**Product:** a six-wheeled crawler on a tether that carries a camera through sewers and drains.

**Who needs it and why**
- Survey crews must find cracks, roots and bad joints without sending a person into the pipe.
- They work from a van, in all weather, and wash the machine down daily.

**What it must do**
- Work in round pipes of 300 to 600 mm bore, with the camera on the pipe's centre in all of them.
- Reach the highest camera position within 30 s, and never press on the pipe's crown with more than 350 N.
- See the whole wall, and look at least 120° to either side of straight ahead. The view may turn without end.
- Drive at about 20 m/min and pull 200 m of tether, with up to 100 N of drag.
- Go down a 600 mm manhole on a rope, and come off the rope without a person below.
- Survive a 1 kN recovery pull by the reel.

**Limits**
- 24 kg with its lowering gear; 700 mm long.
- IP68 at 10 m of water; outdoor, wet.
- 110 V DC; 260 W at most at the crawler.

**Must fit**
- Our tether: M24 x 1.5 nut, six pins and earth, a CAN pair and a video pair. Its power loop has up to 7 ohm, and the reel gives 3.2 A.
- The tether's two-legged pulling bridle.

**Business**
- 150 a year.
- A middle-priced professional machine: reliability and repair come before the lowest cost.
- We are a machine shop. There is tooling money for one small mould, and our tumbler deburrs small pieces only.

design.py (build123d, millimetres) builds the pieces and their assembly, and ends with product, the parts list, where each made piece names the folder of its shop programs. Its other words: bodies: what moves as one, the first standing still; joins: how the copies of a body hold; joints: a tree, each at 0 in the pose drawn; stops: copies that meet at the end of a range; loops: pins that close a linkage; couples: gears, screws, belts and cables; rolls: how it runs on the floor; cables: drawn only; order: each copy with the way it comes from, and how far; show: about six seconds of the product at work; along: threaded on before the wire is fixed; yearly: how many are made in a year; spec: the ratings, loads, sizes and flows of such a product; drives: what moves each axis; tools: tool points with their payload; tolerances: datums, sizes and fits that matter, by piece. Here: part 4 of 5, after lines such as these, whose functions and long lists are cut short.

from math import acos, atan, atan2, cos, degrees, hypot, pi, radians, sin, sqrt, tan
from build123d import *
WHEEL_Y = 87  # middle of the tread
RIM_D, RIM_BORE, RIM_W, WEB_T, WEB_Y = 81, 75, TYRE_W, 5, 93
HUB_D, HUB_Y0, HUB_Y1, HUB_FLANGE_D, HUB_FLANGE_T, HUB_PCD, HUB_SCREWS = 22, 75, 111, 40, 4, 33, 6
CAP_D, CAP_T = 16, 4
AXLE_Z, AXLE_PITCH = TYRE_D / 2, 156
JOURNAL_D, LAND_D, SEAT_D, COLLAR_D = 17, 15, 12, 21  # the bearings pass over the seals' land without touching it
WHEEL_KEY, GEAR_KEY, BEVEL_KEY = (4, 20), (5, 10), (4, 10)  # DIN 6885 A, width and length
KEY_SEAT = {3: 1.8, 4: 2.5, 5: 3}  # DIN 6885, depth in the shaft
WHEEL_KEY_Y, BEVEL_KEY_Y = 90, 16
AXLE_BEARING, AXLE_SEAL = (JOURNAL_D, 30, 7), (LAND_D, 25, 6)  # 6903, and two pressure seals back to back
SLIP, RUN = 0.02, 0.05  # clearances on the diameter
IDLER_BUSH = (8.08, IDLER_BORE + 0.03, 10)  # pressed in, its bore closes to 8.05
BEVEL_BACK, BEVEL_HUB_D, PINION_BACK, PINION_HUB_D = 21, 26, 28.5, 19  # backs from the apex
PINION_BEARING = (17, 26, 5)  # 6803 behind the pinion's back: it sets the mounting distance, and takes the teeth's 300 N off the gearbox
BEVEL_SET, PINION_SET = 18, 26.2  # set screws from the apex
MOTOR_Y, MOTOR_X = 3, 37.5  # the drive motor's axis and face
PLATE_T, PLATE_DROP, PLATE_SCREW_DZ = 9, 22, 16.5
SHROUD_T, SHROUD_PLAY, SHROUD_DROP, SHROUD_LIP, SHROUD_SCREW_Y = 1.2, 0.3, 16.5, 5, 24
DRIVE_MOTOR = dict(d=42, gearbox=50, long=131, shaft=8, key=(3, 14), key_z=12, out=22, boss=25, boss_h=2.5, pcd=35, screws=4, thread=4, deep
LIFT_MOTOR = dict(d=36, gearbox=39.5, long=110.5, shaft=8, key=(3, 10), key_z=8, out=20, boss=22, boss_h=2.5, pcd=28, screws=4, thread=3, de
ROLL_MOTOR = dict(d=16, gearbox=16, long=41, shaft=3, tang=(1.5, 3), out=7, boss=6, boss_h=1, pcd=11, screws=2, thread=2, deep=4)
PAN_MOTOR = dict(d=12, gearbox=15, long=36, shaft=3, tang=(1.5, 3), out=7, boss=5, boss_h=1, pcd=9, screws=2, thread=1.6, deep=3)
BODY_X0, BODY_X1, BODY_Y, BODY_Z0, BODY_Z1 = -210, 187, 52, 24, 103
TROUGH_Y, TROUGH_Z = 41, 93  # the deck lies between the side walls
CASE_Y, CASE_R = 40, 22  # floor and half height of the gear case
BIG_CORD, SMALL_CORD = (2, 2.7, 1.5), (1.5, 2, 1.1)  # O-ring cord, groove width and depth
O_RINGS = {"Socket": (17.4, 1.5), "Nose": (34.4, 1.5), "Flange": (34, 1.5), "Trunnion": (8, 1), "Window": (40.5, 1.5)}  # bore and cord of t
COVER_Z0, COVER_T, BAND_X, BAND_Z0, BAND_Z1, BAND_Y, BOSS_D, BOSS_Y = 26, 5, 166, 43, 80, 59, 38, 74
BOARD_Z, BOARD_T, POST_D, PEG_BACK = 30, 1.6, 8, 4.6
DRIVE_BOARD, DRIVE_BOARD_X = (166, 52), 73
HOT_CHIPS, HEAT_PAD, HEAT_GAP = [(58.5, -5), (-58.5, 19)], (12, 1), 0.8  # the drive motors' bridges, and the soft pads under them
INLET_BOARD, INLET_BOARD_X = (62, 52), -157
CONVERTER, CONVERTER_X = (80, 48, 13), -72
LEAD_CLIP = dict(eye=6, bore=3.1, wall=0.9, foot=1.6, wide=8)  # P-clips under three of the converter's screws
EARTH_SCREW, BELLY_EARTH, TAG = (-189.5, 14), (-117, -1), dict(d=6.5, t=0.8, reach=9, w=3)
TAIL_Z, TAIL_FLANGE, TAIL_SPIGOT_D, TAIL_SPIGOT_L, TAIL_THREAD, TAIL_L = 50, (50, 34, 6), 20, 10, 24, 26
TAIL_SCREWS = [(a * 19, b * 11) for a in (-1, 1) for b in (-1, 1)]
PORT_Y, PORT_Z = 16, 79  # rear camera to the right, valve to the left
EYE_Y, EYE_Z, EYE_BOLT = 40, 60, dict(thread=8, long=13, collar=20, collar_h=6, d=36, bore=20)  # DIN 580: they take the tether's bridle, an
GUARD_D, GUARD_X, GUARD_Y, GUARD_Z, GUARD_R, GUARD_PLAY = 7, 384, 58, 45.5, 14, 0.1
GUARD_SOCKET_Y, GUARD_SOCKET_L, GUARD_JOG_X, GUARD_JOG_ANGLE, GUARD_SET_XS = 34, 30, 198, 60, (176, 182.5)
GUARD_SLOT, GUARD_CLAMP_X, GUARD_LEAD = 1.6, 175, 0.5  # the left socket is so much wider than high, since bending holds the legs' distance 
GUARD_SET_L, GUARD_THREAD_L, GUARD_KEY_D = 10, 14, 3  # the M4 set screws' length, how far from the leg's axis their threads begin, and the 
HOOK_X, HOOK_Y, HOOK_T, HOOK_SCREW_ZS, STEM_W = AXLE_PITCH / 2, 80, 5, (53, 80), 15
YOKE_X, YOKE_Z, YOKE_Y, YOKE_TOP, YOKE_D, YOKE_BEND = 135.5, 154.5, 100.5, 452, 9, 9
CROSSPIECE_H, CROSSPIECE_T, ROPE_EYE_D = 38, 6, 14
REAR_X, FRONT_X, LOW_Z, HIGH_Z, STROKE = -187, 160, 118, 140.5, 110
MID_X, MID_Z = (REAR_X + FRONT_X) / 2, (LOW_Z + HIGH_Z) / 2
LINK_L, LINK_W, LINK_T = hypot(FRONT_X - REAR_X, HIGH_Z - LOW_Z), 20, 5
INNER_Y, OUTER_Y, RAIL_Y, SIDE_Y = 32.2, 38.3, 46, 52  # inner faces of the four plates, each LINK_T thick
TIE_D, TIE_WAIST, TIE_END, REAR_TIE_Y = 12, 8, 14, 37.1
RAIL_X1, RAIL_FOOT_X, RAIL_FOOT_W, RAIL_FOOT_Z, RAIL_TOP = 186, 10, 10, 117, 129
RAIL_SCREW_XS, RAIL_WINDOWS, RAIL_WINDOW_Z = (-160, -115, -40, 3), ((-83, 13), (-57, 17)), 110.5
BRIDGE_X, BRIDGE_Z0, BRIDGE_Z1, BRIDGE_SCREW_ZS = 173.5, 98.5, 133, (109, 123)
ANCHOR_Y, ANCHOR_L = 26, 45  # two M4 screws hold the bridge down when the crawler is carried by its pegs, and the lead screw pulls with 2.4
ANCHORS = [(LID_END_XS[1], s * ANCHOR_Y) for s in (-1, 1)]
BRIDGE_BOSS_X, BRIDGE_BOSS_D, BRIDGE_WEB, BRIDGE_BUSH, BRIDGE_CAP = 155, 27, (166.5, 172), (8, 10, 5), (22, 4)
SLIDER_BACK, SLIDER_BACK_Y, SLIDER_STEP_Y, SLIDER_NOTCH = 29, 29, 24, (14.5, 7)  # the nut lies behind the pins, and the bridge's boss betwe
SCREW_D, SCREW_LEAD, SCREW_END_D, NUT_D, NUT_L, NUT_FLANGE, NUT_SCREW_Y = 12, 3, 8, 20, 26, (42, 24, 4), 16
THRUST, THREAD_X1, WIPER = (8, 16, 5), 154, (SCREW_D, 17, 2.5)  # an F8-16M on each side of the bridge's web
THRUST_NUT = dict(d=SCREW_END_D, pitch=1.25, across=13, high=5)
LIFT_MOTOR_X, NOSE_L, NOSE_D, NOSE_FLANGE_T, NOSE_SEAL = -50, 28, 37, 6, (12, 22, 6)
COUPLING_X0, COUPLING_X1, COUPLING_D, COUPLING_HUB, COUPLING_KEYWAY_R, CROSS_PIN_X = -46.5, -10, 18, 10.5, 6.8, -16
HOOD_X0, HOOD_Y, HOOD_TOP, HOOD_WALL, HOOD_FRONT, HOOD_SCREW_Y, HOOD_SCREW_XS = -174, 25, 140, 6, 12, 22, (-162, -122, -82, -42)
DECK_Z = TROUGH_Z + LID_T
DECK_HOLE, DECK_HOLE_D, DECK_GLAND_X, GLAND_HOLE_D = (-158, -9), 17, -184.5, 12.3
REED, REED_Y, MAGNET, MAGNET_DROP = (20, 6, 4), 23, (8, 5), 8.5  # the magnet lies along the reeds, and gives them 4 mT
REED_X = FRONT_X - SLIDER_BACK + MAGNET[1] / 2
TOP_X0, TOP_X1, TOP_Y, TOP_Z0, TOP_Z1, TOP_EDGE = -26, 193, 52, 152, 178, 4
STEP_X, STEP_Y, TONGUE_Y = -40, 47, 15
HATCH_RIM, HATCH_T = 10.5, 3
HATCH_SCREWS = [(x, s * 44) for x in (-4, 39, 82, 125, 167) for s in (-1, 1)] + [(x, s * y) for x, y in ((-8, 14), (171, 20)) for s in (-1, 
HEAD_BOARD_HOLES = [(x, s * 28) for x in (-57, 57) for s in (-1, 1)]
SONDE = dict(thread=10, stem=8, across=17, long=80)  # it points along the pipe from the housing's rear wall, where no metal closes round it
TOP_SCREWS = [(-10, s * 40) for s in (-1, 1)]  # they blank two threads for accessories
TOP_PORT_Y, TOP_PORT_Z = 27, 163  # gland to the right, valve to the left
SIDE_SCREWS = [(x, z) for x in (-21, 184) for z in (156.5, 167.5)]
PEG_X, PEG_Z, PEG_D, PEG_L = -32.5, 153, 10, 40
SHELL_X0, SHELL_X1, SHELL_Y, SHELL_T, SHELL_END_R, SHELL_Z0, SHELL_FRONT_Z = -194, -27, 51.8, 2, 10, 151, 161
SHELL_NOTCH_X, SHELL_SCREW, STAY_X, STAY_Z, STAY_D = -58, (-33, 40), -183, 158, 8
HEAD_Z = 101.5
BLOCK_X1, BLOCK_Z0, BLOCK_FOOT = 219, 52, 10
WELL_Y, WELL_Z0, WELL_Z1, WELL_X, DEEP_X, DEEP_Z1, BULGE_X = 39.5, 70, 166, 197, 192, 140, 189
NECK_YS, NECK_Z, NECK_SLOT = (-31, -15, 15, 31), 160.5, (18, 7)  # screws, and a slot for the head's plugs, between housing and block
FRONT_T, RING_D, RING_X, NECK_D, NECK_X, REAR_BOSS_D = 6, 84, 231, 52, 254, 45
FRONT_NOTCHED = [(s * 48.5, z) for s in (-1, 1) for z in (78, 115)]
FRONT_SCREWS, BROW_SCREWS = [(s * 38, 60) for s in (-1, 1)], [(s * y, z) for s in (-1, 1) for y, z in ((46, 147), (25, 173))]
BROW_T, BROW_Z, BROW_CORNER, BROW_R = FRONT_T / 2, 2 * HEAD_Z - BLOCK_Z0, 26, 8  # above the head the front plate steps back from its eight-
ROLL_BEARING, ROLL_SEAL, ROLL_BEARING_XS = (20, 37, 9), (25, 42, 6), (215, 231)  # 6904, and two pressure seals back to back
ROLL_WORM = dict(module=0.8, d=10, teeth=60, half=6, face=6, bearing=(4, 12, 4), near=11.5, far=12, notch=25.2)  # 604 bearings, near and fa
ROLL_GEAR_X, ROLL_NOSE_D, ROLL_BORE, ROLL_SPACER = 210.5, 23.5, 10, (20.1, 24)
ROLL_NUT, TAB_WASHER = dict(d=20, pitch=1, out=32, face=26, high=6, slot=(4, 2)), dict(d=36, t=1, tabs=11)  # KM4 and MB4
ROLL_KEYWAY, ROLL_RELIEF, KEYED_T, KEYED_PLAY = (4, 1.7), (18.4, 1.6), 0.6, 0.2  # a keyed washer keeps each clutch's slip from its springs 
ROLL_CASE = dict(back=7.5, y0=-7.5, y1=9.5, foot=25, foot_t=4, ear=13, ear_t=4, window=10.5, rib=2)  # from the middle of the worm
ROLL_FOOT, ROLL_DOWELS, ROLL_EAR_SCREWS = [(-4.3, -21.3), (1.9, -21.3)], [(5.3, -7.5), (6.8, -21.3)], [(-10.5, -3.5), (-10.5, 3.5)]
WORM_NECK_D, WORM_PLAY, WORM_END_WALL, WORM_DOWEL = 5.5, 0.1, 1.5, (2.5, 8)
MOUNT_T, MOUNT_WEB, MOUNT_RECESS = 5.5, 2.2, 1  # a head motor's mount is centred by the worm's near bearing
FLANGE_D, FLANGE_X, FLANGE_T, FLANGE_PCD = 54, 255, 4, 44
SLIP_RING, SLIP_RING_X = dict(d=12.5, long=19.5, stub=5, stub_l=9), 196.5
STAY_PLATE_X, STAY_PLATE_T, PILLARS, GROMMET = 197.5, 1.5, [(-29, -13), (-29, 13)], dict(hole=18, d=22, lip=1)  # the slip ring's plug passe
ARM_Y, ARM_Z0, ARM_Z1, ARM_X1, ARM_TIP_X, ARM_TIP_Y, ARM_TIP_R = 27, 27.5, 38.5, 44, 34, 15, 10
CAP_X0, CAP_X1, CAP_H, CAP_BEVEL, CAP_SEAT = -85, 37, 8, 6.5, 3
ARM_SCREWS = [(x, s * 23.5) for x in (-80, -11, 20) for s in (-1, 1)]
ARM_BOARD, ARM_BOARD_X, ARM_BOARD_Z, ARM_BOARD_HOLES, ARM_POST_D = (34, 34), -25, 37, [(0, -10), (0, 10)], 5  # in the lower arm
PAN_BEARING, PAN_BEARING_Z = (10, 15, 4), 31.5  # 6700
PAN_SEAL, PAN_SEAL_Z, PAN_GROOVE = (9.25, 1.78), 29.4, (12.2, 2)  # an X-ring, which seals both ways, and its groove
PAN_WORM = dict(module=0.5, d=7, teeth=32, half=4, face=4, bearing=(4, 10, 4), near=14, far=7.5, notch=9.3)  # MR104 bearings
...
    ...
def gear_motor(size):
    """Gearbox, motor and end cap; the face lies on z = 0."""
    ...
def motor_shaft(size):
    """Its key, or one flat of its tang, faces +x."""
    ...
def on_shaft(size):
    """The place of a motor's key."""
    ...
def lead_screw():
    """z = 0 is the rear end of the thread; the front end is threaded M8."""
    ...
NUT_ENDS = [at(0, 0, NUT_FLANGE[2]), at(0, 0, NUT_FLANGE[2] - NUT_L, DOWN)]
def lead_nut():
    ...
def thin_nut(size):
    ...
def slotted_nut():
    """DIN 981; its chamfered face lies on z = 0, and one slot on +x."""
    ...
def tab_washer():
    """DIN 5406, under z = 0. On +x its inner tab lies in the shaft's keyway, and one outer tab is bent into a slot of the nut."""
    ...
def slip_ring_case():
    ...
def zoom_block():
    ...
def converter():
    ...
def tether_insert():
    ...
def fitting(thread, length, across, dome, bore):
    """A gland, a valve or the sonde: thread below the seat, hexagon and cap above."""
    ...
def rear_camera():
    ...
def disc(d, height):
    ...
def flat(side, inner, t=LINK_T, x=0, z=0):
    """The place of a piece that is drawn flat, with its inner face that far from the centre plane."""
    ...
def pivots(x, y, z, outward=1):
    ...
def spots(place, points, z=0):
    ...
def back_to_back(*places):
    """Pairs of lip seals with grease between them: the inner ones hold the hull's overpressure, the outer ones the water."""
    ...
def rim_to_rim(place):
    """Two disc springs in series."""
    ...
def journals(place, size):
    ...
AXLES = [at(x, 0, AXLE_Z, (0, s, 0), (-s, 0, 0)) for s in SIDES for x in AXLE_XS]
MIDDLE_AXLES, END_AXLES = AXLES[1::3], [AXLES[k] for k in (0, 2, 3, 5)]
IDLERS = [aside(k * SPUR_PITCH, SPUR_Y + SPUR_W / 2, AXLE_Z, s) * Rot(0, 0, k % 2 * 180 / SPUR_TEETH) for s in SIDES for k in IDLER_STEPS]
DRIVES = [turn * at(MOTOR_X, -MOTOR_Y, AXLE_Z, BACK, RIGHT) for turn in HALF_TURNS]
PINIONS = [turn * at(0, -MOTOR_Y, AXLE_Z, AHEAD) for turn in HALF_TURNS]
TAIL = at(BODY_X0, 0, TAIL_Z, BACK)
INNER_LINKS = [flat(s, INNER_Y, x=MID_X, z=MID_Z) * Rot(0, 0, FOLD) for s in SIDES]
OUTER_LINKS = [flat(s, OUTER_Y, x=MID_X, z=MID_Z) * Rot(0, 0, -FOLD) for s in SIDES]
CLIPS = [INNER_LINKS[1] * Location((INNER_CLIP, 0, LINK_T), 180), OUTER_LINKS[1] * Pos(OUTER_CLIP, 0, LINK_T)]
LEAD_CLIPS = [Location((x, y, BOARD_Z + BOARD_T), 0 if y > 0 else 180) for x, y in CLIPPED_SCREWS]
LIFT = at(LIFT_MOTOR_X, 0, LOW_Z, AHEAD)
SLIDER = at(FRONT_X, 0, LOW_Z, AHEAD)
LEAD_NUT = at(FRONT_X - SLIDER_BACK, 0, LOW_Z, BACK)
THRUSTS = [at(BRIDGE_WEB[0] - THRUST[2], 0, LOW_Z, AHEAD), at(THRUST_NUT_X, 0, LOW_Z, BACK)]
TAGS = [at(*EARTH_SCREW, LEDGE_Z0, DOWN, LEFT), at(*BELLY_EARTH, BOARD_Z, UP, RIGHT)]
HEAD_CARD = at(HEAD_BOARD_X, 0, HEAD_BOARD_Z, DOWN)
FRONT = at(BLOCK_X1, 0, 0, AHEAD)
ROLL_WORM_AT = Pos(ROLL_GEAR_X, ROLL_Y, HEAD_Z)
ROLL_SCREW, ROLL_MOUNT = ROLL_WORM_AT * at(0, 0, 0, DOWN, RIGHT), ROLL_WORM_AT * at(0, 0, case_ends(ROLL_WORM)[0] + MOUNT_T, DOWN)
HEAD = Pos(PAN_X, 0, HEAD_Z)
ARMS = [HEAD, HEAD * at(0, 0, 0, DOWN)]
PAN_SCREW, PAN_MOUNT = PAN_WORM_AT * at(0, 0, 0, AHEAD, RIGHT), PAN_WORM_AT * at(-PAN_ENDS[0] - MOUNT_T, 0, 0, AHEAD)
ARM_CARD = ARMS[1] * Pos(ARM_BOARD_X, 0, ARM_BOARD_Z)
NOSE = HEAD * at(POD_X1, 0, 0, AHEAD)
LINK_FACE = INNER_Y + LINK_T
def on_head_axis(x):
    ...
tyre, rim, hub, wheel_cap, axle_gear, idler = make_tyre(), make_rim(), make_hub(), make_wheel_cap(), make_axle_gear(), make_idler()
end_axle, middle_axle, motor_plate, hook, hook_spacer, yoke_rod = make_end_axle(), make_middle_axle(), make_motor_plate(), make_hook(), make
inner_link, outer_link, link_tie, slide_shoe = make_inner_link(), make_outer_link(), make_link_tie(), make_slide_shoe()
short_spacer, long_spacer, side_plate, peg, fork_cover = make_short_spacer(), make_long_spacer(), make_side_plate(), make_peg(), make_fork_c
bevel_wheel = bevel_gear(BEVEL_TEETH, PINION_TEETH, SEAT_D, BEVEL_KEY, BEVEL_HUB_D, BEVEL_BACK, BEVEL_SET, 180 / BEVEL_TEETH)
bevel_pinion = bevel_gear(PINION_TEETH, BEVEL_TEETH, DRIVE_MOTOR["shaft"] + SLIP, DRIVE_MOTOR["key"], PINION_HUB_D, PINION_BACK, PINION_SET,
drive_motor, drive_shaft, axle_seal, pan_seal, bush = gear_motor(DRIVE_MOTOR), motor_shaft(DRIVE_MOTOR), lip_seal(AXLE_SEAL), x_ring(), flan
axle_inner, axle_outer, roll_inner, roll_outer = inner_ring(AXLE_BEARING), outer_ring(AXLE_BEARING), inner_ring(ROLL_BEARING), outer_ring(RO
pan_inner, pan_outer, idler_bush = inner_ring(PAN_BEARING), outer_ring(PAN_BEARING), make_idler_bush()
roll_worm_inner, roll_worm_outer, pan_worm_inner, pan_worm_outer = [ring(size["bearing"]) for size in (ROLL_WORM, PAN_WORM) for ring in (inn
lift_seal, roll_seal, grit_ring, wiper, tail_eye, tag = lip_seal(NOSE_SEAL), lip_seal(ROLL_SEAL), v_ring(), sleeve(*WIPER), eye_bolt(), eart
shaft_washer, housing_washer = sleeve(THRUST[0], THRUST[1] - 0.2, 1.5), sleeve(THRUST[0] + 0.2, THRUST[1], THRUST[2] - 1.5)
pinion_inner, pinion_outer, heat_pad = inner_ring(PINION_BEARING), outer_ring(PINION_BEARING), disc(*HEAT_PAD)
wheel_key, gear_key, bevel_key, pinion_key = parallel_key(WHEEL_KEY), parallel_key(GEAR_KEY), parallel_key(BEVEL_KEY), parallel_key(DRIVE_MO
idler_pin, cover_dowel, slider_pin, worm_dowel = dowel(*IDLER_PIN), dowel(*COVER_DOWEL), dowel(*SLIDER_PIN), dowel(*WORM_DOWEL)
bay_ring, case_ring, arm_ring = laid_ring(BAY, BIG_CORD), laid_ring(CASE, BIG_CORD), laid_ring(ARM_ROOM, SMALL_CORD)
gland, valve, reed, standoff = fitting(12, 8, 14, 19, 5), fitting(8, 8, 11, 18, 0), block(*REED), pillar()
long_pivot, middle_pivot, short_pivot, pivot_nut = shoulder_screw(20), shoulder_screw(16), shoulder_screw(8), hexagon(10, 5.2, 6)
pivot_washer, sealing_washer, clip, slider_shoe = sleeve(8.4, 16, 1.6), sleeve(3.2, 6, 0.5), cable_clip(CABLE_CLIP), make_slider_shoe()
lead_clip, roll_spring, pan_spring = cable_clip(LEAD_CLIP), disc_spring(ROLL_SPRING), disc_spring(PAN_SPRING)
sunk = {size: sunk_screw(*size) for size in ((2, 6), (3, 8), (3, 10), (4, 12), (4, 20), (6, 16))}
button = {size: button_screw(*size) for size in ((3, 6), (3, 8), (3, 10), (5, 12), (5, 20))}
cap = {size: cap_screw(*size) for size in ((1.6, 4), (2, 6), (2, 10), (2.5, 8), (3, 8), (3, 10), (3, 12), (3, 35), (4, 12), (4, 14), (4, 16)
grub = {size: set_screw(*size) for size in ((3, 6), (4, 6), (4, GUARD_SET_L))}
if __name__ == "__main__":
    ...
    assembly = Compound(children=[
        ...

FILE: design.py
        *[aside(-s * PLATE_X, CASE_Y, AXLE_Z + k * PLATE_SCREW_DZ, s) * sunk[4, 20] for s in SIDES for k in SIDES],  # Motor plate screw
        *[place * Pos(0, 0, PLATE_T - PINION_BEARING[2]) * pinion_inner for place in DRIVES],  # Pinion bearing inner ring
        *[place * Pos(0, 0, PLATE_T - PINION_BEARING[2]) * pinion_outer for place in DRIVES],  # Pinion bearing outer ring
        *[place * bevel_pinion for place in PINIONS],  # Bevel pinion
        *[place * at(0, DRIVE_MOTOR["shaft"] / 2 + 6, PINION_SET, LEFT) * grub[4, 6] for place in PINIONS],  # Pinion set screw
        *[place * Pos(0, 0, MOTOR_Y) * bevel_wheel for place in MIDDLE_AXLES],  # Bevel wheel
        *[place * at(0, (SEAT_D - SLIP) / 2 + 6, MOTOR_Y + BEVEL_SET, LEFT) * grub[4, 6] for place in MIDDLE_AXLES],  # Bevel wheel set screw
        *[place * Pos(SEAT_D / 2 - KEY_SEAT[4], 0, BEVEL_KEY_Y) * bevel_key for place in MIDDLE_AXLES],  # Bevel key
        Pos(0, 0, AXLE_Z) * make_gear_shroud(),  # Gear shroud-1
        *[at(x, y, AXLE_Z - PLATE_DROP - SHROUD_T, DOWN) * button[3, 6] for x, y in SHROUD_SCREWS],  # Shroud screw
        *[place * middle_axle for place in MIDDLE_AXLES],  # Middle axle
        *[place * end_axle for place in END_AXLES],  # End axle

        *[place * Pos(0, 0, y) * axle_inner for y in (INNER_BEARING_Y, BODY_Y) for place in AXLES],  # Axle bearing inner ring
        *[place * Pos(0, 0, y) * axle_outer for y in (INNER_BEARING_Y, BODY_Y) for place in AXLES],  # Axle bearing outer ring
        *[spot * axle_seal for spot in back_to_back(*[place * Pos(0, 0, BOSS_Y - AXLE_SEAL[2]) for place in AXLES])],  # Axle seal
        *[place * Pos(0, 0, BOSS_Y) * grit_ring for place in AXLES],  # V-ring seal
        *[place * Pos(0, 0, SPUR_Y) * axle_gear for place in AXLES],  # Axle gear
        *[place * Pos(JOURNAL_D / 2 - KEY_SEAT[5], 0, SPUR_Y + 0.5 + GEAR_KEY[1] / 2) * gear_key for place in AXLES],  # Gear key
        *[place * idler for place in IDLERS],  # Idler gear
        *[place * Pos(0, 0, -IDLER_BUSH[2] / 2) * idler_bush for place in IDLERS],  # Idler bush
        *[place * Pos(0, 0, -14) * idler_pin for place in IDLERS],  # Idler pin
        *[place * Pos(SEAT_D / 2 - KEY_SEAT[4], 0, WHEEL_KEY_Y) * wheel_key for place in AXLES],  # Wheel key
        *[place * hub for place in AXLES],  # Hub
        *[place * Pos(0, 0, WHEEL_Y) * rim for place in AXLES],  # Rim
        *[place * Pos(0, 0, WHEEL_Y) * tyre for place in AXLES],  # Tyre
        *[place * Pos(*polar(HUB_PCD / 2, 360 * k / HUB_SCREWS), WEB_Y + HUB_FLANGE_T) * button[3, 8] for place in AXLES for k in range(HUB_SCREWS)],  # Hub screw
        *[place * Pos(0, 0, HUB_Y1) * wheel_cap for place in AXLES],  # Wheel cap
        *[place * Pos(0, 0, HUB_Y1 + CAP_T) * sunk[6, 16] for place in AXLES],  # Wheel screw
        Pos(DRIVE_BOARD_X, 0, BOARD_Z) * make_drive_board(),  # Drive board-1
        *[spot * heat_pad for spot in spots(Location(), HEAT_SPOTS, BOARD_Z - HEAT_GAP)],  # Heat pad
        Pos(INLET_BOARD_X, 0, BOARD_Z) * make_inlet_board(),  # Inlet board-1
        Pos(CONVERTER_X, 0, BOARD_Z) * converter(),  # Converter-1
        *[spot * button[3, 6] for spot in spots(Location(), BELLY_POSTS + BARE_SCREWS, BOARD_Z + BOARD_T) + spots(HEAD_CARD, HEAD_BOARD_HOLES, BOARD_T)],  # Board screw
        *[place * lead_clip for place in LEAD_CLIPS],  # Lead clip
        *[place * Pos(0, 0, LEAD_CLIP["foot"]) * button[3, 8] for place in LEAD_CLIPS],  # Converter screw
        *[place * tag for place in TAGS],  # Earth tag
        *[place * Pos(0, 0, TAG["t"]) * button[3, 6] for place in TAGS],  # Earth screw
        TAIL * make_tether_socket(),  # Tether socket-1
        TAIL * tether_insert(),  # Tether connector-1
        TAIL * Pos(0, 0, -5) * o_ring(*O_RINGS["Socket"]),  # Socket O-ring-1
        *[spot * cap[5, 16] for spot in spots(TAIL, TAIL_SCREWS, TAIL_FLANGE[2])],  # Socket screw
        at(BODY_X0, -PORT_Y, PORT_Z, BACK) * rear_camera(),  # Rear camera-1
        *[at(BODY_X0, s * EYE_Y, EYE_Z, BACK) * tail_eye for s in SIDES],  # Eye bolt
        *[place * valve for place in (at(BODY_X0, PORT_Y, PORT_Z, BACK), at(STEP_X, TOP_PORT_Y, TOP_PORT_Z, BACK))],  # Test valve
        Pos(0, 0, GUARD_Z) * make_guard(),  # Guard-1
        *[aside(x, GUARD_SOCKET_Y + GUARD_D / 2 + GUARD_SET_L, GUARD_Z, -1) * grub[4, GUARD_SET_L] for x in GUARD_SET_XS],  # Guard set screw
        at(GUARD_CLAMP_X, GUARD_SOCKET_Y, GUARD_Z - GUARD_D / 2 - GUARD_SET_L, DOWN) * grub[4, GUARD_SET_L],  # Guard set screw-3
        *[flat(s, HOOK_Y, HOOK_T) * hook for s in SIDES],  # Hook bracket
        *[aside(HOOK_X, BOSS_Y, sum(HOOK_SCREW_ZS) / 2, s) * hook_spacer for s in SIDES],  # Hook spacer
        *[aside(HOOK_X, HOOK_Y + HOOK_T, z, s) * button[5, 20] for s in SIDES for z in HOOK_SCREW_ZS],  # Hook screw
        *[at(YOKE_X, s * YOKE_Y, YOKE_Z, UP, (0, -s, 0)) * yoke_rod for s in SIDES],  # Yoke rod
        at(YOKE_X - CROSSPIECE_T / 2, 0, YOKE_TOP - CROSSPIECE_H / 2, AHEAD) * make_crosspiece(),  # Yoke crosspiece-1
        Pos(0, 0, DECK_Z) * make_lift_hood(),  # Lift hood-1
        at(0, 0, DECK_Z, DOWN) * laid_ring(HOOD_SEAL, SMALL_CORD),  # Hood O-ring-1
        *[at(x, s * HOOD_SCREW_Y, TROUGH_Z, DOWN) * button[3, 10] for x in HOOD_SCREW_XS for s in SIDES],  # Hood screw
        LIFT * gear_motor(LIFT_MOTOR),  # Lift motor-1
        LIFT * motor_shaft(LIFT_MOTOR),  # Lift motor shaft-1
        LIFT * make_lift_nose(),  # Lift nose-1
        LIFT * Pos(0, 0, NOSE_RING_Z) * o_ring(*O_RINGS["Nose"]),  # Nose O-ring-1
        *[place * lift_seal for place in back_to_back(LIFT * Pos(0, 0, NOSE_L - NOSE_SEAL[2])) + [at(BRIDGE_BOSS_X + NOSE_SEAL[2], 0, LOW_Z, BACK)]],  # Lift seal
        *[spot * sealing_washer for spot in spots(LIFT, motor_holes(LIFT_MOTOR), NOSE_L)],  # Sealing washer
        *[spot * cap[3, 35] for spot in spots(LIFT, motor_holes(LIFT_MOTOR), NOSE_L + 0.5)],  # Lift motor screw
        *[LIFT * Pos(s * HOOD_SCREW_Y, 0, NOSE_L) * cap[3, 12] for s in SIDES],  # Nose screw
        LIFT * on_shaft(LIFT_MOTOR) * parallel_key(LIFT_MOTOR["key"]),  # Coupling key-1
        at(COUPLING_X0, 0, LOW_Z, AHEAD) * make_lift_coupling(),  # Lift coupling-1
        at(CROSS_PIN_X, -NOSE_SEAL[0] / 2, LOW_Z, LEFT) * sleeve(1.8, 3, NOSE_SEAL[0]),  # Cross pin-1
        at(COUPLING_X1, 0, LOW_Z, AHEAD) * lead_screw(),  # Lead screw-1
        LEAD_NUT * lead_nut(),  # Lead nut-1
        *[LEAD_NUT * end * Pos(0, 0, -WIPER[2]) * wiper for end in NUT_ENDS],  # Thread wiper
        SLIDER * make_slider(),  # Cross slider-1
        *[LEAD_NUT * Pos(s * NUT_SCREW_Y, 0, NUT_FLANGE[2]) * cap[4, 14] for s in SIDES],  # Nut screw
        *[place * slider_pin for place in pivots(FRONT_X, SLIDER_PIN_Y, LOW_Z)],  # Slider pin
        at(FRONT_X - SLIDER_BACK, REED_Y, LOW_Z - MAGNET_DROP, AHEAD) * disc(*MAGNET),  # Limit magnet-1
        *[at(x, REED_Y, TROUGH_Z, DOWN) * reed for x in (REED_X, REED_X - STROKE)],  # Limit switch
        at(THREAD_X1, 0, LOW_Z, AHEAD) * make_thrust_sleeve(),  # Thrust sleeve-1
        *[place * shaft_washer for place in THRUSTS],  # Thrust bearing shaft washer
        *[place * Pos(0, 0, 1.5) * housing_washer for place in THRUSTS],  # Thrust bearing housing washer
        at(THRUST_NUT_X, 0, LOW_Z, AHEAD) * thin_nut(THRUST_NUT),  # Thrust nut-1
        at((sum(BRIDGE_WEB) - BRIDGE_BUSH[2]) / 2, 0, LOW_Z, AHEAD) * sleeve(BRIDGE_BUSH[0] + RUN, *BRIDGE_BUSH[1:]),  # Bridge bush-1
        at(RAIL_X1 - BRIDGE_CAP[1], 0, LOW_Z, AHEAD) * end_cap(),  # Bridge cap-1
        at(BRIDGE_X, 0, LOW_Z, AHEAD) * make_bridge(),  # Bridge-1
        at(0, 0, 0, RIGHT) * make_right_rail(),  # Right rail-1
        at(0, 0, 0, RIGHT) * make_left_rail(),  # Left rail-1
        *[at(x, s * RAIL_SCREW_Y, BODY_Z1 + 6) * cap[4, 12] for s in SIDES for x in RAIL_SCREW_XS],  # Rail screw
        *[aside(BRIDGE_SCREW_X, RAIL_Y + LINK_T, z, s) * sunk[4, 12] for s in SIDES for z in BRIDGE_SCREW_ZS],  # Bridge screw
        *[at(x, y, RAIL_TOP) * cap[4, ANCHOR_L] for x, y in ANCHORS],  # Anchor screw
        *[place * inner_link for place in INNER_LINKS],  # Inner link
        *[place * outer_link for place in OUTER_LINKS],  # Outer link
        *[at(x, 0, z, RIGHT) * link_tie for x, z in ((MID_X, MID_Z), (FRONT_X, HIGH_Z))],  # Link tie
        at(REAR_X, 0, HIGH_Z, RIGHT) * make_rear_tie(),  # Rear tie-1
        *[place * bush for x, z in ((REAR_X, HIGH_Z), (MID_X, MID_Z), (FRONT_X, LOW_Z)) for place in pivots(x, OUTER_Y, z, -1)],  # Pivot bush
        *[place * bush for place in pivots(REAR_X, BODY_Y, LOW_Z) + pivots(REAR_X, OUTER_Y, LOW_Z, -1)],  # Pivot bush
        *[place * long_pivot for place in pivots(REAR_X, REAR_TIE_Y, HIGH_Z) + pivots(FRONT_X, LINK_FACE, HIGH_Z)],  # Upper pivot screw
        *[place * middle_pivot for place in pivots(REAR_X, LINK_FACE, LOW_Z)],  # Lower pivot screw
        *[place * short_pivot for place in pivots(MID_X, LINK_FACE, MID_Z)],  # Centre pivot screw
        *[place * pivot_nut for place in pivots(REAR_X, INNER_Y, LOW_Z, -1)],  # Pivot nut
        *[place * pivot_washer for place in pivots(MID_X, OUTER_Y + LINK_T + 0.15, MID_Z)],  # Pivot washer
        *[place * short_spacer for place in pivots(REAR_X, OUTER_Y + LINK_T + 0.1, HIGH_Z)],  # Short spacer
        *[place * long_spacer for place in pivots(FRONT_X, LINK_FACE + 0.15, HIGH_Z)],  # Long spacer
        *[place * slider_shoe for place in pivots(FRONT_X, RAIL_Y - 0.1, LOW_Z)],  # Slider shoe
        *[place * slide_shoe for place in pivots(FRONT_X, SIDE_Y - 0.1, HIGH_Z)],  # Slide shoe
        *[place * clip for place in CLIPS],  # Cable clip
        *[place * Pos(0, 0, 1.6) * button[3, 6] for place in CLIPS],  # Clip screw
        *[place * gland for place in (at(DECK_GLAND_X, 0, DECK_Z, UP, LEFT), at(STEP_X, -TOP_PORT_Y, TOP_PORT_Z, BACK))],  # Cable gland
        at(DECK_GLAND_X, 0, TROUGH_Z, DOWN, LEFT) * hexagon(15, 2.8, 12),  # Gland nut-1
        Location() * make_top_housing(),  # Top housing-1
        Pos(0, 0, TOP_Z0) * make_top_hatch(),  # Top hatch-1
        at(0, 0, TOP_Z0 + HATCH_T, DOWN) * laid_ring(ROOM, SMALL_CORD),  # Hatch O-ring-1
        *[at(x, y, TOP_Z0, DOWN) * sunk[3, 8] for x, y in HATCH_SCREWS],  # Hatch screw
        HEAD_CARD * make_head_board(),  # Head board-1
        at(STEP_X, 0, TOP_PORT_Z, BACK) * fitting(*SONDE.values(), 0),  # Sonde-1
        *[at(x, y, TOP_Z1) * button[5, 12] for x, y in TOP_SCREWS],  # Blanking screw
        *[flat(s, SIDE_Y) * side_plate for s in SIDES],  # Side plate
        *[aside(x, SIDE_Y + LINK_T, z, s) * button[5, 12] for s in SIDES for x, z in SIDE_SCREWS],  # Side plate screw
        *[place * peg for place in pivots(PEG_X, SIDE_Y + LINK_T, PEG_Z)],  # Carrying peg
        *[place * button[5, 12] for place in pivots(PEG_X, SIDE_Y, PEG_Z, -1)],  # Peg screw
        Location() * make_rear_cover(),  # Rear cover-1
        at(STAY_X, 0, STAY_Z, RIGHT) * make_cover_stay(),  # Cover stay-1
        *[place * sunk[2, 6] for place in pivots(STAY_X, SHELL_Y, STAY_Z)],  # Stay screw
        *[at(SHELL_SCREW[0], s * SHELL_SCREW[1], TOP_Z1) * sunk[3, 8] for s in SIDES],  # Rear cover screw
        Location() * make_front_block(),  # Front block-1
        at(TOP_X1, 0, NECK_Z, AHEAD) * laid_ring(NECK, SMALL_CORD),  # Neck O-ring-1
        *[at(WELL_X, y, NECK_Z, AHEAD) * cap[5, 12] for y in NECK_YS],  # Block screw
        FRONT * make_front_plate(),  # Front plate-1
        FRONT * laid_ring(WELL, SMALL_CORD),  # Block O-ring-1
        *[spot * cap[3, 8] for spot in spots(FRONT, FRONT_SCREWS + FRONT_NOTCHED, FRONT_T / 2)],  # Front plate screw
        *[spot * sunk[3, 8] for spot in spots(FRONT, BROW_SCREWS, BROW_T)],  # Brow screw
        *[on_head_axis(x) * roll_inner for x in ROLL_BEARING_XS],  # Rotation bearing inner ring
        *[on_head_axis(x) * roll_outer for x in ROLL_BEARING_XS],  # Rotation bearing outer ring
        *[place * roll_seal for place in back_to_back(on_head_axis(NECK_X - ROLL_SEAL[2]))],  # Rotation seal
        on_head_axis(FLANGE_X) * make_rotation_shaft(),  # Rotation shaft-1
        on_head_axis(ROLL_GEAR_X) * make_rotation_wheel(),  # Rotation worm wheel-1
        on_head_axis(ROLL_BEARING_XS[0] + ROLL_BEARING[2]) * make_bearing_spacer(),  # Bearing spacer-1
        on_head_axis(ROLL_WHEEL_X - KEYED_T) * make_rotation_washer(),  # Rotation clutch washer-1
        *[place * roll_spring for place in rim_to_rim(at(ROLL_SPRINGS_X, 0, HEAD_Z, BACK))],  # Rotation clutch spring
        at(ROLL_NUT_X, 0, HEAD_Z, BACK) * tab_washer(),  # Tab washer-1
        at(ROLL_NUT_X, 0, HEAD_Z, BACK) * slotted_nut(),  # Rotation clutch nut-1
        ROLL_WORM_AT * make_rotation_bracket(),  # Rotation motor bracket-1
        ROLL_MOUNT * make_rotation_mount(),  # Rotation motor mount-1
        ROLL_MOUNT * Rot(0, 0, 180) * gear_motor(ROLL_MOTOR),  # Rotation motor-1
        ROLL_MOUNT * Rot(0, 0, -90) * motor_shaft(ROLL_MOTOR),  # Rotation motor shaft-1
        *[spot * cap[2, 6] for spot in spots(ROLL_MOUNT, motor_holes(ROLL_MOTOR), MOUNT_WEB)],  # Rotation motor screw
        ROLL_SCREW * make_rotation_worm(),  # Rotation worm-1
        *[place * roll_worm_inner for place in journals(ROLL_SCREW, ROLL_WORM)],  # Rotation worm bearing inner ring
        *[place * roll_worm_outer for place in journals(ROLL_SCREW, ROLL_WORM)],  # Rotation worm bearing outer ring
        *[spot * at(0, 0, 0, DOWN) * cap[2, 10] for spot in spots(ROLL_MOUNT, ROLL_EAR_SCREWS) + spots(PAN_MOUNT, PAN_EAR_SCREWS)],  # Mount screw
        *[at(BLOCK_X1 - ROLL_CASE["foot_t"], ROLL_Y + dy, HEAD_Z + dz, AHEAD) * worm_dowel for dy, dz in ROLL_DOWELS],  # Bracket dowel
        *[spot * worm_dowel for spot in spots(HEAD, PAN_DOWELS, ARM_Z1 - WORM_DOWEL[1] / 2)],  # Bracket dowel
        *[at(BLOCK_X1 - ROLL_CASE["foot_t"], ROLL_Y + dy, HEAD_Z + dz, BACK) * cap[3, 10] for dy, dz in ROLL_FOOT],  # Bracket screw
        *[at(BLOCK_X1, y, HEAD_Z + dz, BACK) * standoff for y, dz in PILLARS],  # Pillar
        *[at(STAY_PLATE_X, y, HEAD_Z + dz, BACK) * button[3, 8] for y, dz in PILLARS],  # Pillar screw
        on_head_axis(STAY_PLATE_X) * make_slip_ring_plate(),  # Slip ring plate-1
        on_head_axis(STAY_PLATE_X) * grommet(),  # Slip ring grommet-1
        on_head_axis(SLIP_RING_X) * slip_ring_case(),  # Slip ring stator-1
        on_head_axis(STUB_X - 12) * disc(SLIP_RING["stub"], 12 + SLIP_RING["stub_l"]),  # Slip ring rotor-1
        on_head_axis(STUB_X + 1) * sleeve(SLIP_RING["stub"] - 0.1, ROLL_BORE + 0.1, SLIP_RING["stub_l"] - 1),  # Rotor sleeve-1
        HEAD * make_fork(),  # Fork-1
        on_head_axis(FLANGE_X + FLANGE_T + SMALL_CORD[2] / 2) * o_ring(*O_RINGS["Flange"]),  # Flange O-ring-1
        *[at(FLANGE_X, y, HEAD_Z + dz, BACK) * sunk[3, 10] for y, dz in FLANGE_SCREWS],  # Flange screw
        ARMS[0] * Pos(0, 0, ARM_Z1) * fork_cover,  # Upper fork cover-1
        ARMS[1] * Pos(0, 0, ARM_Z1) * fork_cover,  # Lower fork cover-1
        *[place * Pos(0, 0, ARM_Z1) * arm_ring for place in ARMS],  # Fork O-ring
        *[spot * cap[2.5, 8] for place in ARMS for spot in spots(place, ARM_SCREWS, ARM_Z1 + CAP_SEAT)],  # Fork cover screw
        *[place * Pos(0, 0, PAN_BEARING_Z) * pan_inner for place in ARMS],  # Pan bearing inner ring
        *[place * Pos(0, 0, PAN_BEARING_Z) * pan_outer for place in ARMS],  # Pan bearing outer ring
        *[place * Pos(0, 0, PAN_SEAL_Z) * pan_seal for place in ARMS],  # Pan seal
        ARMS[0] * make_drive_trunnion(),  # Drive trunnion-1
        ARMS[1] * make_cable_trunnion(),  # Cable trunnion-1
        ARMS[1] * Pos(0, 0, TRUNNION_RING_Z) * o_ring(*O_RINGS["Trunnion"]),  # Trunnion O-ring-1
        ARMS[1] * Pos(0, 0, PAN_MAGNET_Z) * sleeve(*PAN_MAGNET),  # Pan magnet-1
        ARM_CARD * make_arm_board(),  # Arm board-1
        *[spot * cap[2, 6] for spot in spots(ARM_CARD, ARM_BOARD_HOLES, BOARD_T)],  # Arm board screw
        *[place * at(TRUNNION_D / 2 - 0.5 + 6, 0, POD_SET_Z, AHEAD) * grub[3, 6] for place in ARMS],  # Trunnion set screw
        HEAD * at(0, 0, ARM_Z1, DOWN, LEFT) * make_pan_wheel(),  # Pan worm wheel-1
        HEAD * Pos(0, 0, PAN_WHEEL_Z) * make_pan_washer(),  # Pan clutch washer-1
        *[place * pan_spring for place in rim_to_rim(HEAD * Pos(0, 0, PAN_SPRINGS_Z))],  # Pan clutch spring
        HEAD * Pos(0, 0, PAN_NUT_Z) * thin_nut(PAN_NUT),  # Pan clutch nut-1
        PAN_SCREW * make_pan_worm(),  # Pan worm-1
        *[place * pan_worm_inner for place in journals(PAN_SCREW, PAN_WORM)],  # Pan worm bearing inner ring
        *[place * pan_worm_outer for place in journals(PAN_SCREW, PAN_WORM)],  # Pan worm bearing outer ring
        PAN_MOUNT * make_pan_mount(),  # Pan motor mount-1
        PAN_MOUNT * gear_motor(PAN_MOTOR),  # Pan motor-1
        PAN_MOUNT * motor_shaft(PAN_MOTOR),  # Pan motor shaft-1
        *[spot * cap[1.6, 4] for spot in spots(PAN_MOUNT, motor_holes(PAN_MOTOR), MOUNT_WEB)],  # Pan motor screw
        HEAD * Pos(0, 0, ARM_Z1) * make_pan_bracket(),  # Pan motor bracket-1
        *[spot * cap[2.5, 8] for spot in spots(HEAD, PAN_FOOT, ARM_Z1 + CAP_SEAT)],  # Pan bracket screw
        HEAD * Pos(-STOP_R, 0, POD_Z - 2) * dowel(*STOP_PIN),  # Pan stop pin-1
        HEAD * make_pod(),  # Camera pod-1

        NOSE * make_bezel(),  # Bezel-1
        NOSE * laid_ring(POD_ROOM, SMALL_CORD),  # Pod O-ring-1
        *[spot * cap[2, 10] for spot in spots(NOSE, BEZEL_SCREWS, BEZEL_SEAT)],  # Bezel screw
        NOSE * zoom_block(),  # Zoom camera-1
        NOSE * Pos(0, 0, LENS_L) * sleeve(*BAFFLE),  # Lens baffle-1
        NOSE * Pos(*LAMP_WIRE, 0) * sleeve(*LEAD_BUSH),  # Lead bush-1
        NOSE * Pos(0, 0, LAMP_SEAT) * make_lamp_board(),  # Lamp board-1
        *[spot * cap[2, 10] for spot in spots(NOSE, LAMP_SCREWS, LAMP_SEAT + BOARD_T)],  # Camera screw
        NOSE * Pos(0, 0, WINDOW_Z - 0.5) * o_ring(*O_RINGS["Window"]),  # Window O-ring-1
        NOSE * Pos(0, 0, BEZEL_L - WINDOW_T) * disc(WINDOW_D, WINDOW_T),  # Window-1
        NOSE * Pos(0, 0, BEZEL_L) * make_face_plate(),  # Face plate-1
        *[spot * sunk[2, 6] for spot in spots(NOSE, FACE_SCREWS, BEZEL_L + FACE_PLATE[2])],  # Face plate screw
    ])


# ================================================================ The product
ALU, HARD_ALU, SHEET_ALU, INOX, BAR_INOX = "aluminium 6061-T6", "aluminium 7075-T6", "aluminium 5052-H32", "stainless steel 304", "stainless steel 316"
SPRING_INOX = "stainless spring steel 301"
HARD_INOX = "stainless steel 420"
SILVER, BLACK, BRIGHT = "aluminium", "#1d1d20 anodised", "stainless steel"
LEAD_SCREW = "rolled lead screw Tr12 x 3 with turned ends and bronze flange nut"


def made(folder, material, finish):
    return {"folder": folder, "material": material, "finish": finish}


def bought(name, material, finish, grams, *threads):
    return {"bought": name, "material": material, "finish": finish, "grams": grams, **({"threads": list(threads)} if threads else {})}


def standard(name, finish=BRIGHT):
    return {"bought": name, "material": INOX, "finish": finish}


def thread(male, d, pitch, z0, z1, x=0, y=0):
    return {"male": male, "d": d, "pitch": pitch, "from": [x, y, z0], "to": [x, y, z1]}


def motor_parts(piece, name, size, grams):
    holes = [thread(False, size["thread"], PITCH[size["thread"]], 0, -size["deep"], x, y) for x, y in motor_holes(size)]
    return {piece: bought(name, "steel", "grey zinc steel", grams, *holes), piece + " shaft": bought(name, "steel C45", "steel", round(size["shaft"] ** 2 * (size["out"] + size["deep"]) / 165, 1))}


def hub_thread(bore, hub_d, z):
    return {"male": False, "d": 4, "pitch": 0.7, "from": [0, hub_d / 2, z], "to": [0, bore / 2, z]}


def rubber(name, grams):
    return bought(name, "rubber NBR", "black rubber", grams)


def ball_bearing(kind, name, size, *grams):
    return {f"{kind} bearing {ring} ring": bought(f"ball bearing {name}, {size[0]} x {size[1]} x {size[2]}", "bearing steel 100Cr6", "steel", g) for ring, g in zip(("inner", "outer"), grams)}


def pressure_seal(size, grams):
    return rubber(f"rotary shaft seal {size[0]} x {size[1]} x {size[2]}, pressure type with a short lip, 5 bar, nbr", grams)


def long_ring(opening, cord):
    length = cord_path(opening, cord).length
    return rubber(f"O-ring {round(length / pi - cord[0])} x {cord[0]}, NBR", round(length * cord[0] ** 2 / 1000, 1))


def pivot_screw(length):
    return bought(f"shoulder screw 8 x {length}, M6, ISO 7379, stainless A2", INOX, BRIGHT, round(7 + 0.4 * length), thread(True, 6, 1, -2.6, -11))


def copies(name, *numbers):
    return [f"{name}-{k}" for k in numbers]


def run(name, first, last):
    return copies(name, *range(first, last + 1))


def one(*names):
    return [f"{name}-1" for name in names]


def put(names, way=None, travel=40, **more):
    return {"put": names, **({"from": list(way), "travel": travel} if way else {}), **more}


def group(name, *steps):
    return {"group": name, "steps": list(steps)}


def bearing(kind, *numbers):
    return copies(f"{kind} bearing inner ring", *numbers) + copies(f"{kind} bearing outer ring", *numbers)


def hinge(name, on, moves, point, axis, **more):
    return {"name": name, "type": "hinge", "on": on, "moves": moves, "at": list(point), "axis": list(axis), **more}


pieces = {
    "Chassis": made("chassis", ALU, SILVER),
    "Right side cover": made("right_cover", ALU, SILVER),
    "Left side cover": made("left_cover", ALU, SILVER),
    "Deck": made("deck", ALU, BLACK),
    "Belly cover": made("belly", ALU, SILVER),
    "Motor plate": made("motor_plate", ALU, SILVER),
    "Tether socket": made("tether_socket", BAR_INOX, BRIGHT),
    "Middle axle": made("middle_axle", HARD_INOX, BRIGHT),
    "End axle": made("end_axle", HARD_INOX, BRIGHT),
    "Axle gear": made("axle_gear", "alloy steel 42CrMo4", "blackened steel"),
    "Idler gear": made("idler", "alloy steel 42CrMo4", "blackened steel"),
    "Idler bush": made("idler_bush", "phosphor bronze", "bronze"),
    "Hub": made("hub", "brass C360", "brass"),
    "Rim": made("rim", ALU, "#2b2728 anodised"),
    "Tyre": made("tyre", "rubber NR", "#38383b rubber"),
    "Wheel cap": made("wheel_cap", BAR_INOX, BRIGHT),
    "Guard": made("guard", SPRING_INOX, BRIGHT),  # hard-drawn
    "Hook bracket": made("hook", HARD_ALU, BLACK),
    "Hook spacer": made("hook_spacer", ALU, BLACK),
    "Yoke rod": made("yoke_rod", INOX, BRIGHT),
    "Yoke crosspiece": made("crosspiece", INOX, BRIGHT),
    "Lift hood": made("lift_hood", ALU, BLACK),
    "Lift nose": made("lift_nose", ALU, BLACK),
    "Lift coupling": made("lift_coupling", HARD_INOX, BRIGHT),
    "Cross slider": made("slider", ALU, BLACK),
    "Thrust sleeve": made("thrust_sleeve", HARD_INOX, BRIGHT),
    "Bridge": made("bridge", ALU, BLACK),
    "Right rail": made("right_rail", ALU, BLACK),
    "Left rail": made("left_rail", ALU, BLACK),
    "Inner link": made("inner_link", HARD_ALU, BLACK),
    "Outer link": made("outer_link", ALU, BLACK),
    "Link tie": made("link_tie", BAR_INOX, BRIGHT),
    "Rear tie": made("rear_tie", BAR_INOX, BRIGHT),
    "Short spacer": made("short_spacer", "acetal (POM)", "black plastic"),
    "Long spacer": made("long_spacer", "acetal (POM)", "black plastic"),
    "Slide shoe": made("slide_shoe", "acetal (POM)", "black plastic"),
    "Slider shoe": made("slider_shoe", "acetal (POM)", "black plastic"),
    "Top housing": made("top_housing", ALU, SILVER),
    "Top hatch": made("top_hatch", ALU, SILVER),
    "Side plate": made("side_plate", ALU, BLACK),
    "Carrying peg": made("peg", BAR_INOX, BRIGHT),
    "Rear cover": made("rear_cover", SHEET_ALU, SILVER),
    "Cover stay": made("cover_stay", ALU, SILVER),
    "Front block": made("front_block", ALU, SILVER),
    "Front plate": made("front_plate", ALU, SILVER),
    "Rotation shaft": made("rotation_shaft", HARD_INOX, BRIGHT),
    "Rotation worm": made("rotation_worm", "steel C45", "steel"),
    "Rotation worm wheel": made("rotation_wheel", "phosphor bronze", "bronze"),
    "Rotation motor bracket": made("rotation_bracket", ALU, SILVER),
    "Rotation motor mount": made("rotation_mount", ALU, SILVER),
    "Bearing spacer": made("bearing_spacer", ALU, SILVER),
    "Slip ring plate": made("slip_ring_plate", ALU, SILVER),
    "Fork": made("fork", ALU, SILVER),
    "Upper fork cover": made("fork_cover", ALU, SILVER),
    "Lower fork cover": made("fork_cover", ALU, "#3a3a3e anodised"),
    "Drive trunnion": {**made("drive_trunnion", HARD_INOX, BRIGHT), "threads": [thread(True, PAN_NUT["d"], PAN_NUT["pitch"], STUD_TOP_Z, STUD_RELIEF_Z)]},
    "Cable trunnion": made("cable_trunnion", HARD_INOX, BRIGHT),
    "Pan worm": made("pan_worm", "steel C45", "steel"),
    "Pan worm wheel": made("pan_wheel", "phosphor bronze", "bronze"),
    "Pan motor bracket": made("pan_bracket", ALU, SILVER),
    "Pan motor mount": made("pan_mount", ALU, SILVER),
    "Camera pod": made("pod", ALU, BLACK),
    "Bezel": made("bezel", ALU, SILVER),
    "Face plate": made("face_plate", ALU, "#0c0c0d anodised"),
    "Drive board": made("drive_board", "FR4", "green"),
    "Inlet board": made("inlet_board", "FR4", "green"),
    "Head board": made("head_board", "FR4", "green"),
    "Arm board": made("arm_board", "FR4", "green"),
    "Lamp board": made("lamp_board", "FR4", "black"),
    "Gear shroud": made("gear_shroud", "PA12", "white plastic"),
    "Rotation clutch washer": made("rotation_washer", SPRING_INOX, BRIGHT),
    "Pan clutch washer": made("pan_washer", SPRING_INOX, BRIGHT),
    **motor_parts("Drive motor", "DC gear motor, 42 mm planetary head, keyed shaft, Hall encoder, 24 V, 2.8 A, 110 rpm, 2.7 N m", DRIVE_MOTOR, 702),
    **motor_parts("Lift motor", "DC gear motor, 36 mm planetary head, keyed shaft, Hall encoder, 24 V, 1.7 A, 110 rpm, 2.5 N m", LIFT_MOTOR, 430),
    **motor_parts("Rotation motor", "coreless planetary gear motor 16 mm, shaft with a tang, encoder, 12 V, 0.55 A, 400 rpm, 0.09 N m", ROLL_MOTOR, 42),
    **motor_parts("Pan motor", "coreless planetary gear motor 12 mm, shaft with a tang, 12 V, 0.2 A, 170 rpm, 0.07 N m", PAN_MOTOR, 22),
    "Bevel pinion": bought("bevel gear module 1.5, 15 teeth, bore 8 with keyway, hub turned to 17, hardened", "steel C45", "blackened steel", 27, hub_thread(DRIVE_MOTOR["shaft"], PINION_HUB_D, PINION_SET)),
    "Bevel wheel": bought("bevel gear module 1.5, 30 teeth, bore 12 with keyway, hardened", "steel C45", "blackened steel", 62, hub_thread(SEAT_D, BEVEL_HUB_D, BEVEL_SET)),
    "Lead screw": bought(LEAD_SCREW, "stainless steel 316", BRIGHT, 128, thread(True, SCREW_END_D, PITCH[SCREW_END_D], THRUST_NUT_X - COUPLING_X1, THRUST_NUT_X + 6 - COUPLING_X1)),
    "Lead nut": bought(LEAD_SCREW, "phosphor bronze", "bronze", 62),
    "Thread wiper": rubber("thread wiper ring for Tr12 x 3, 17 x 2.5, nbr", 0.35),
    **{f"Axle bearing {ring} ring": {"bought": "BEARING 6903"} for ring in ("inner", "outer")},
    **{f"Pinion bearing {ring} ring": {"bought": "BEARING 6803"} for ring in ("inner", "outer")},
    **ball_bearing("Rotation", "6904 ZZ", ROLL_BEARING, 11, 26),
    **ball_bearing("Rotation worm", "604 ZZ", ROLL_WORM["bearing"], 0.6, 1.7),
    **ball_bearing("Pan worm", "MR104 ZZ", PAN_WORM["bearing"], 0.4, 1),
    **ball_bearing("Pan", "6700 ZZ", PAN_BEARING, 0.7, 1.2),
    **{f"Thrust bearing {ring} washer": bought("thrust ball bearing F8-16M, 8 x 16 x 5", "bearing steel 100Cr6", "steel", grams) for ring, grams in (("shaft", 1.6), ("housing", 2.6))},
    "Bridge bush": bought("wrapped plain bush 8 x 10 x 5, bronze and PTFE", "phosphor bronze", "bronze", 1.1),
    "Pivot bush": bought("wrapped flanged plain bush 8 x 10 x 5.5, flange 15, bronze and PTFE, 250 MPa static", "phosphor bronze", "bronze", 2),
    "Axle seal": pressure_seal(AXLE_SEAL, 4),
    "V-ring seal": rubber("V-ring seal V-22A, nbr", 1.6),
    "Lift seal": pressure_seal(NOSE_SEAL, 3.5),
    "Bridge cap": rubber("sealing end cap 22 x 4, nbr on steel", 2),
    "Rotation seal": pressure_seal(ROLL_SEAL, 10.5),
    "Pan seal": rubber(f"X-ring seal {PAN_SEAL[0]} x {PAN_SEAL[1]}, nbr", 0.1),
    "Slip ring grommet": rubber("rubber grommet, bore 12, for an 18 mm hole in 1.5 mm sheet", 0.9),
    "Rotor sleeve": bought("silicone tube 5 x 10, 8 long, slit", "silicone", "white rubber", 0.55),
    "Gear case O-ring": long_ring(CASE, BIG_CORD),
    "Bay O-ring": long_ring(BAY, BIG_CORD),
    "Hood O-ring": long_ring(HOOD_SEAL, SMALL_CORD),
    "Hatch O-ring": long_ring(ROOM, SMALL_CORD),
    "Neck O-ring": long_ring(NECK, SMALL_CORD),
    "Block O-ring": long_ring(WELL, SMALL_CORD),
    "Fork O-ring": long_ring(ARM_ROOM, SMALL_CORD),
    "Pod O-ring": long_ring(POD_ROOM, SMALL_CORD),
    **{f"{name} O-ring": rubber(f"O-ring {bore} x {cord}, NBR", round(pi * (bore + cord) * cord ** 2 / 1000, 2)) for name, (bore, cord) in O_RINGS.items()},
    "Wheel key": bought("parallel key DIN6885 A 4 x 4 x 20, stainless", "stainless steel 316", BRIGHT, 2.4),
    "Gear key": bought("parallel key DIN6885 A 5 x 5 x 10, steel C45", "steel C45", "steel", 1.8),
    "Bevel key": bought("round-ended key 4 x 4 x 10 to DIN 6885, C45", "steel C45", "steel", 1.1),
    "Pinion key": bought("parallel key DIN6885 A 3 x 3 x 14, steel C45", "steel C45", "steel", 0.95),
    "Coupling key": bought("round-ended key 3 x 3 x 10 to DIN 6885, C45", "steel C45", "steel", 0.65),
    "Idler pin": bought("hardened dowel pin ISO 8734 8 m6 x 24", "bearing steel 100Cr6", "steel", 9.3),
    "Bracket dowel": standard("ISO2338 2.5x8"),
    "Cover dowel": standard("ISO2338 5x12"),
    "Slider pin": standard("ISO2338 8x28"),
    "Pan stop pin": standard("ISO2338 3x12"),
    "Cross pin": bought("spring pin ISO 8752 3 x 12, stainless", SPRING_INOX, BRIGHT, 0.4),
    "Rotation clutch spring": bought("disc spring DIN 2093 C, 40 x 20.4 x 1, 1020 N", "spring steel 51CrV4", "phosphated, dark grey", 7.3),
    "Pan clutch spring": {**bought("disc spring DIN 2093 B, 16 x 8.2 x 0.6, 410 N", "spring steel 51CrV4", "phosphated, dark grey", 0.7), "flexible": True},
    "Rotation clutch nut": bought("slotted lock nut KM4, DIN 981, M20x1", "steel C45", "steel", 19, thread(False, ROLL_NUT["d"], ROLL_NUT["pitch"], 0, ROLL_NUT["high"])),
    "Tab washer": bought("tab washer MB4, DIN 5406", "steel DC01", "steel", 3.5),
    "Pan clutch nut": bought("thin hex nut M8x0.75, 10 across flats, 2 high, stainless", INOX, BRIGHT, 0.6, thread(False, PAN_NUT["d"], PAN_NUT["pitch"], 0, PAN_NUT["high"])),
    "Thrust nut": bought("all-metal lock nut M8, thin, 13 across flats, 5 high", INOX, BRIGHT, 3.8, thread(False, THRUST_NUT["d"], THRUST_NUT["pitch"], 0, THRUST_NUT["high"])),
    "Eye bolt": bought("eye bolt DIN 580 M8, stainless A2", INOX, BRIGHT, 50, thread(True, EYE_BOLT["thread"], PITCH[EYE_BOLT["thread"]], 0, -EYE_BOLT["long"])),
    "Earth tag": bought("toothed solder tag M3, tinned; it bites through the anodising", "phosphor bronze", "tinned", 0.3),
    "Heat pad": bought("thermal gap pad 12 x 1, self-adhesive, 3 W/m K", "silicone", "grey rubber", 0.3),
    "Lens baffle": bought("foam ring 16 x 22 x 3, self-adhesive", "foam", "black rubber", 0.05),
    "Lead bush": bought("silicone wire bush for a 5.5 mm hole and a 1 mm lead", "silicone", "black rubber", 0.05),
    "Upper pivot screw": pivot_screw(20),
    "Lower pivot screw": pivot_screw(16),
    "Centre pivot screw": pivot_screw(8),
    "Pivot nut": standard("ISO4032 M6"),
    "Pivot washer": standard("ISO7089 M8"),
    "Sealing washer": bought("soft aluminium sealing washer M3, 3.2 x 6 x 0.5", "aluminium", "aluminium", 0.03),
    "Pillar": bought("hexagon standoff M3 x 20, male and female, brass", "brass", "nickel-plated", 4, thread(True, 3, 0.5, 0, -6), thread(False, 3, 0.5, 20, 12)),
    # Glands, valves, the sonde and the rear camera come with a seal in their seating face, which is not drawn
    "Cable gland": bought("cable gland M12 x 1.5, long thread, cable 3 to 6.5 mm, IP68, black", "PA6", "black plastic", 4, thread(True, 12, 1.5, 0, -8)),
    "Gland nut": bought("gland lock nut M12 x 1.5", "brass", "nickel-plated", 1.5, thread(False, 12, 1.5, 0, 2.8)),
    "Cable clip": bought("nylon P-clip for 5 mm cable", "PA6", "black plastic", 0.5),
    "Lead clip": bought("nylon P-clip for 3 mm cable", "PA6", "black plastic", 0.2),
    "Test valve": bought("Schrader tank valve M8 x 1 with seal and cap", "brass", "nickel-plated", 10, thread(True, 8, 1, 0, -8)),
    "Tether connector": bought("keyed connector insert, six pins and earth, 250 V, 5 A, potted", "PBT-GF30", "black plastic", 6),
    "Converter": bought("isolated DC-DC converter 110 V to 24 V, 300 W, potted, with leads", "aluminium", "black plastic", 114),
    "Rear camera": bought("sealed rear camera with three LEDs, 12 V, 1 W, stem M10 x 1", INOX, "black plastic", 28, thread(True, 10, 1, 0, -12)),
    "Limit switch": bought("reed switch, potted, 0.5 A, with leads", "PBT-GF30", "black plastic", 1.5),
    "Limit magnet": {"bought": "MAGNET 8x5"},
    "Pan magnet": bought("ring magnet 12 x 8 x 2, magnetised across its diameter", "NdFeB", "nickel-plated", 0.95),
    "Sonde": bought("locating sonde 512 Hz, 12 V, 0.5 W, potted in a plastic tube, IP68, stem M10 x 1", "epoxy and ferrite", "black plastic", 45, thread(True, SONDE["thread"], 1, 0, -SONDE["stem"])),
    **{f"Slip ring {part}": bought("capsule slip ring 12.5 mm, no flange, 12 ways, 2 A, gold contacts", "PBT-GF30", "black plastic", grams) for part, grams in (("stator", 6), ("rotor", 2))},
    "Zoom camera": bought("zoom block camera 1080p, 10x, 12 V, 3 W", "PC and glass", "black plastic", 95, *[thread(False, 2, 0.4, 0, -5, x, y) for x, y in LAMP_SCREWS]),
    "Window": bought("sapphire window 44 x 3", "glass", "clear", 18),
    # Every screw and nut goes in with medium thread lock, which also keeps stainless from seizing in aluminium.
    **{name: standard(size) for size, names in {
        "ISO10642 M2x6": ("Stay screw", "Face plate screw"), "ISO10642 M3x8": ("Hatch screw", "Rear cover screw", "Brow screw"), "ISO10642 M3x10": ("Flange screw",),
        "ISO10642 M4x12": ("Side cover screw", "Lid screw", "Bridge screw"), "ISO10642 M4x20": ("Motor plate screw",), "ISO10642 M6x16": ("Wheel screw",),
        "ISO7380 M3x6": ("Board screw", "Clip screw", "Earth screw", "Shroud screw"), "ISO7380 M3x8": ("Hub screw", "Pillar screw", "Converter screw"),
        "ISO7380 M3x10": ("Hood screw",), "ISO7380 M5x12": ("Side plate screw", "Peg screw", "Blanking screw"), "ISO7380 M5x20": ("Hook screw",), "ISO4762 M1.6x4": ("Pan motor screw",),
        "ISO4762 M2x6": ("Rotation motor screw", "Arm board screw"), "ISO4762 M2x10": ("Bezel screw", "Camera screw", "Mount screw"), "ISO4762 M2.5x8": ("Fork cover screw", "Pan bracket screw"),
        "ISO4762 M3x8": ("Front plate screw",), "ISO4762 M3x10": ("Bracket screw",), "ISO4762 M3x12": ("Nose screw",), "ISO4762 M3x35": ("Lift motor screw",),
        "ISO4762 M4x12": ("Rail screw",), "ISO4762 M4x14": ("Nut screw",), "ISO4762 M4x16": ("Drive motor screw",), f"ISO4762 M4x{ANCHOR_L}": ("Anchor screw",),
        "ISO4762 M5x12": ("Block screw",), "ISO4762 M5x16": ("Socket screw",),
        "ISO4026 M3x6": ("Trunnion set screw",), "ISO4026 M4x6": ("Pinion set screw", "Bevel wheel set screw"), f"ISO4026 M4x{GUARD_SET_L}": ("Guard set screw",)}.items() for name in names},
}

bodies, joints, couples, joins, drive_steps, wheel_steps = {"chassis": one("Chassis")}, [], [], [], [], []
WHEEL_NAMES = [f"{side} {place} wheel" for side in ("right", "left") for place in ("rear", "middle", "front")]
AXLE_COPIES = ["End axle-1", "Middle axle-1", "End axle-2", "End axle-3", "Middle axle-2", "End axle-4"]
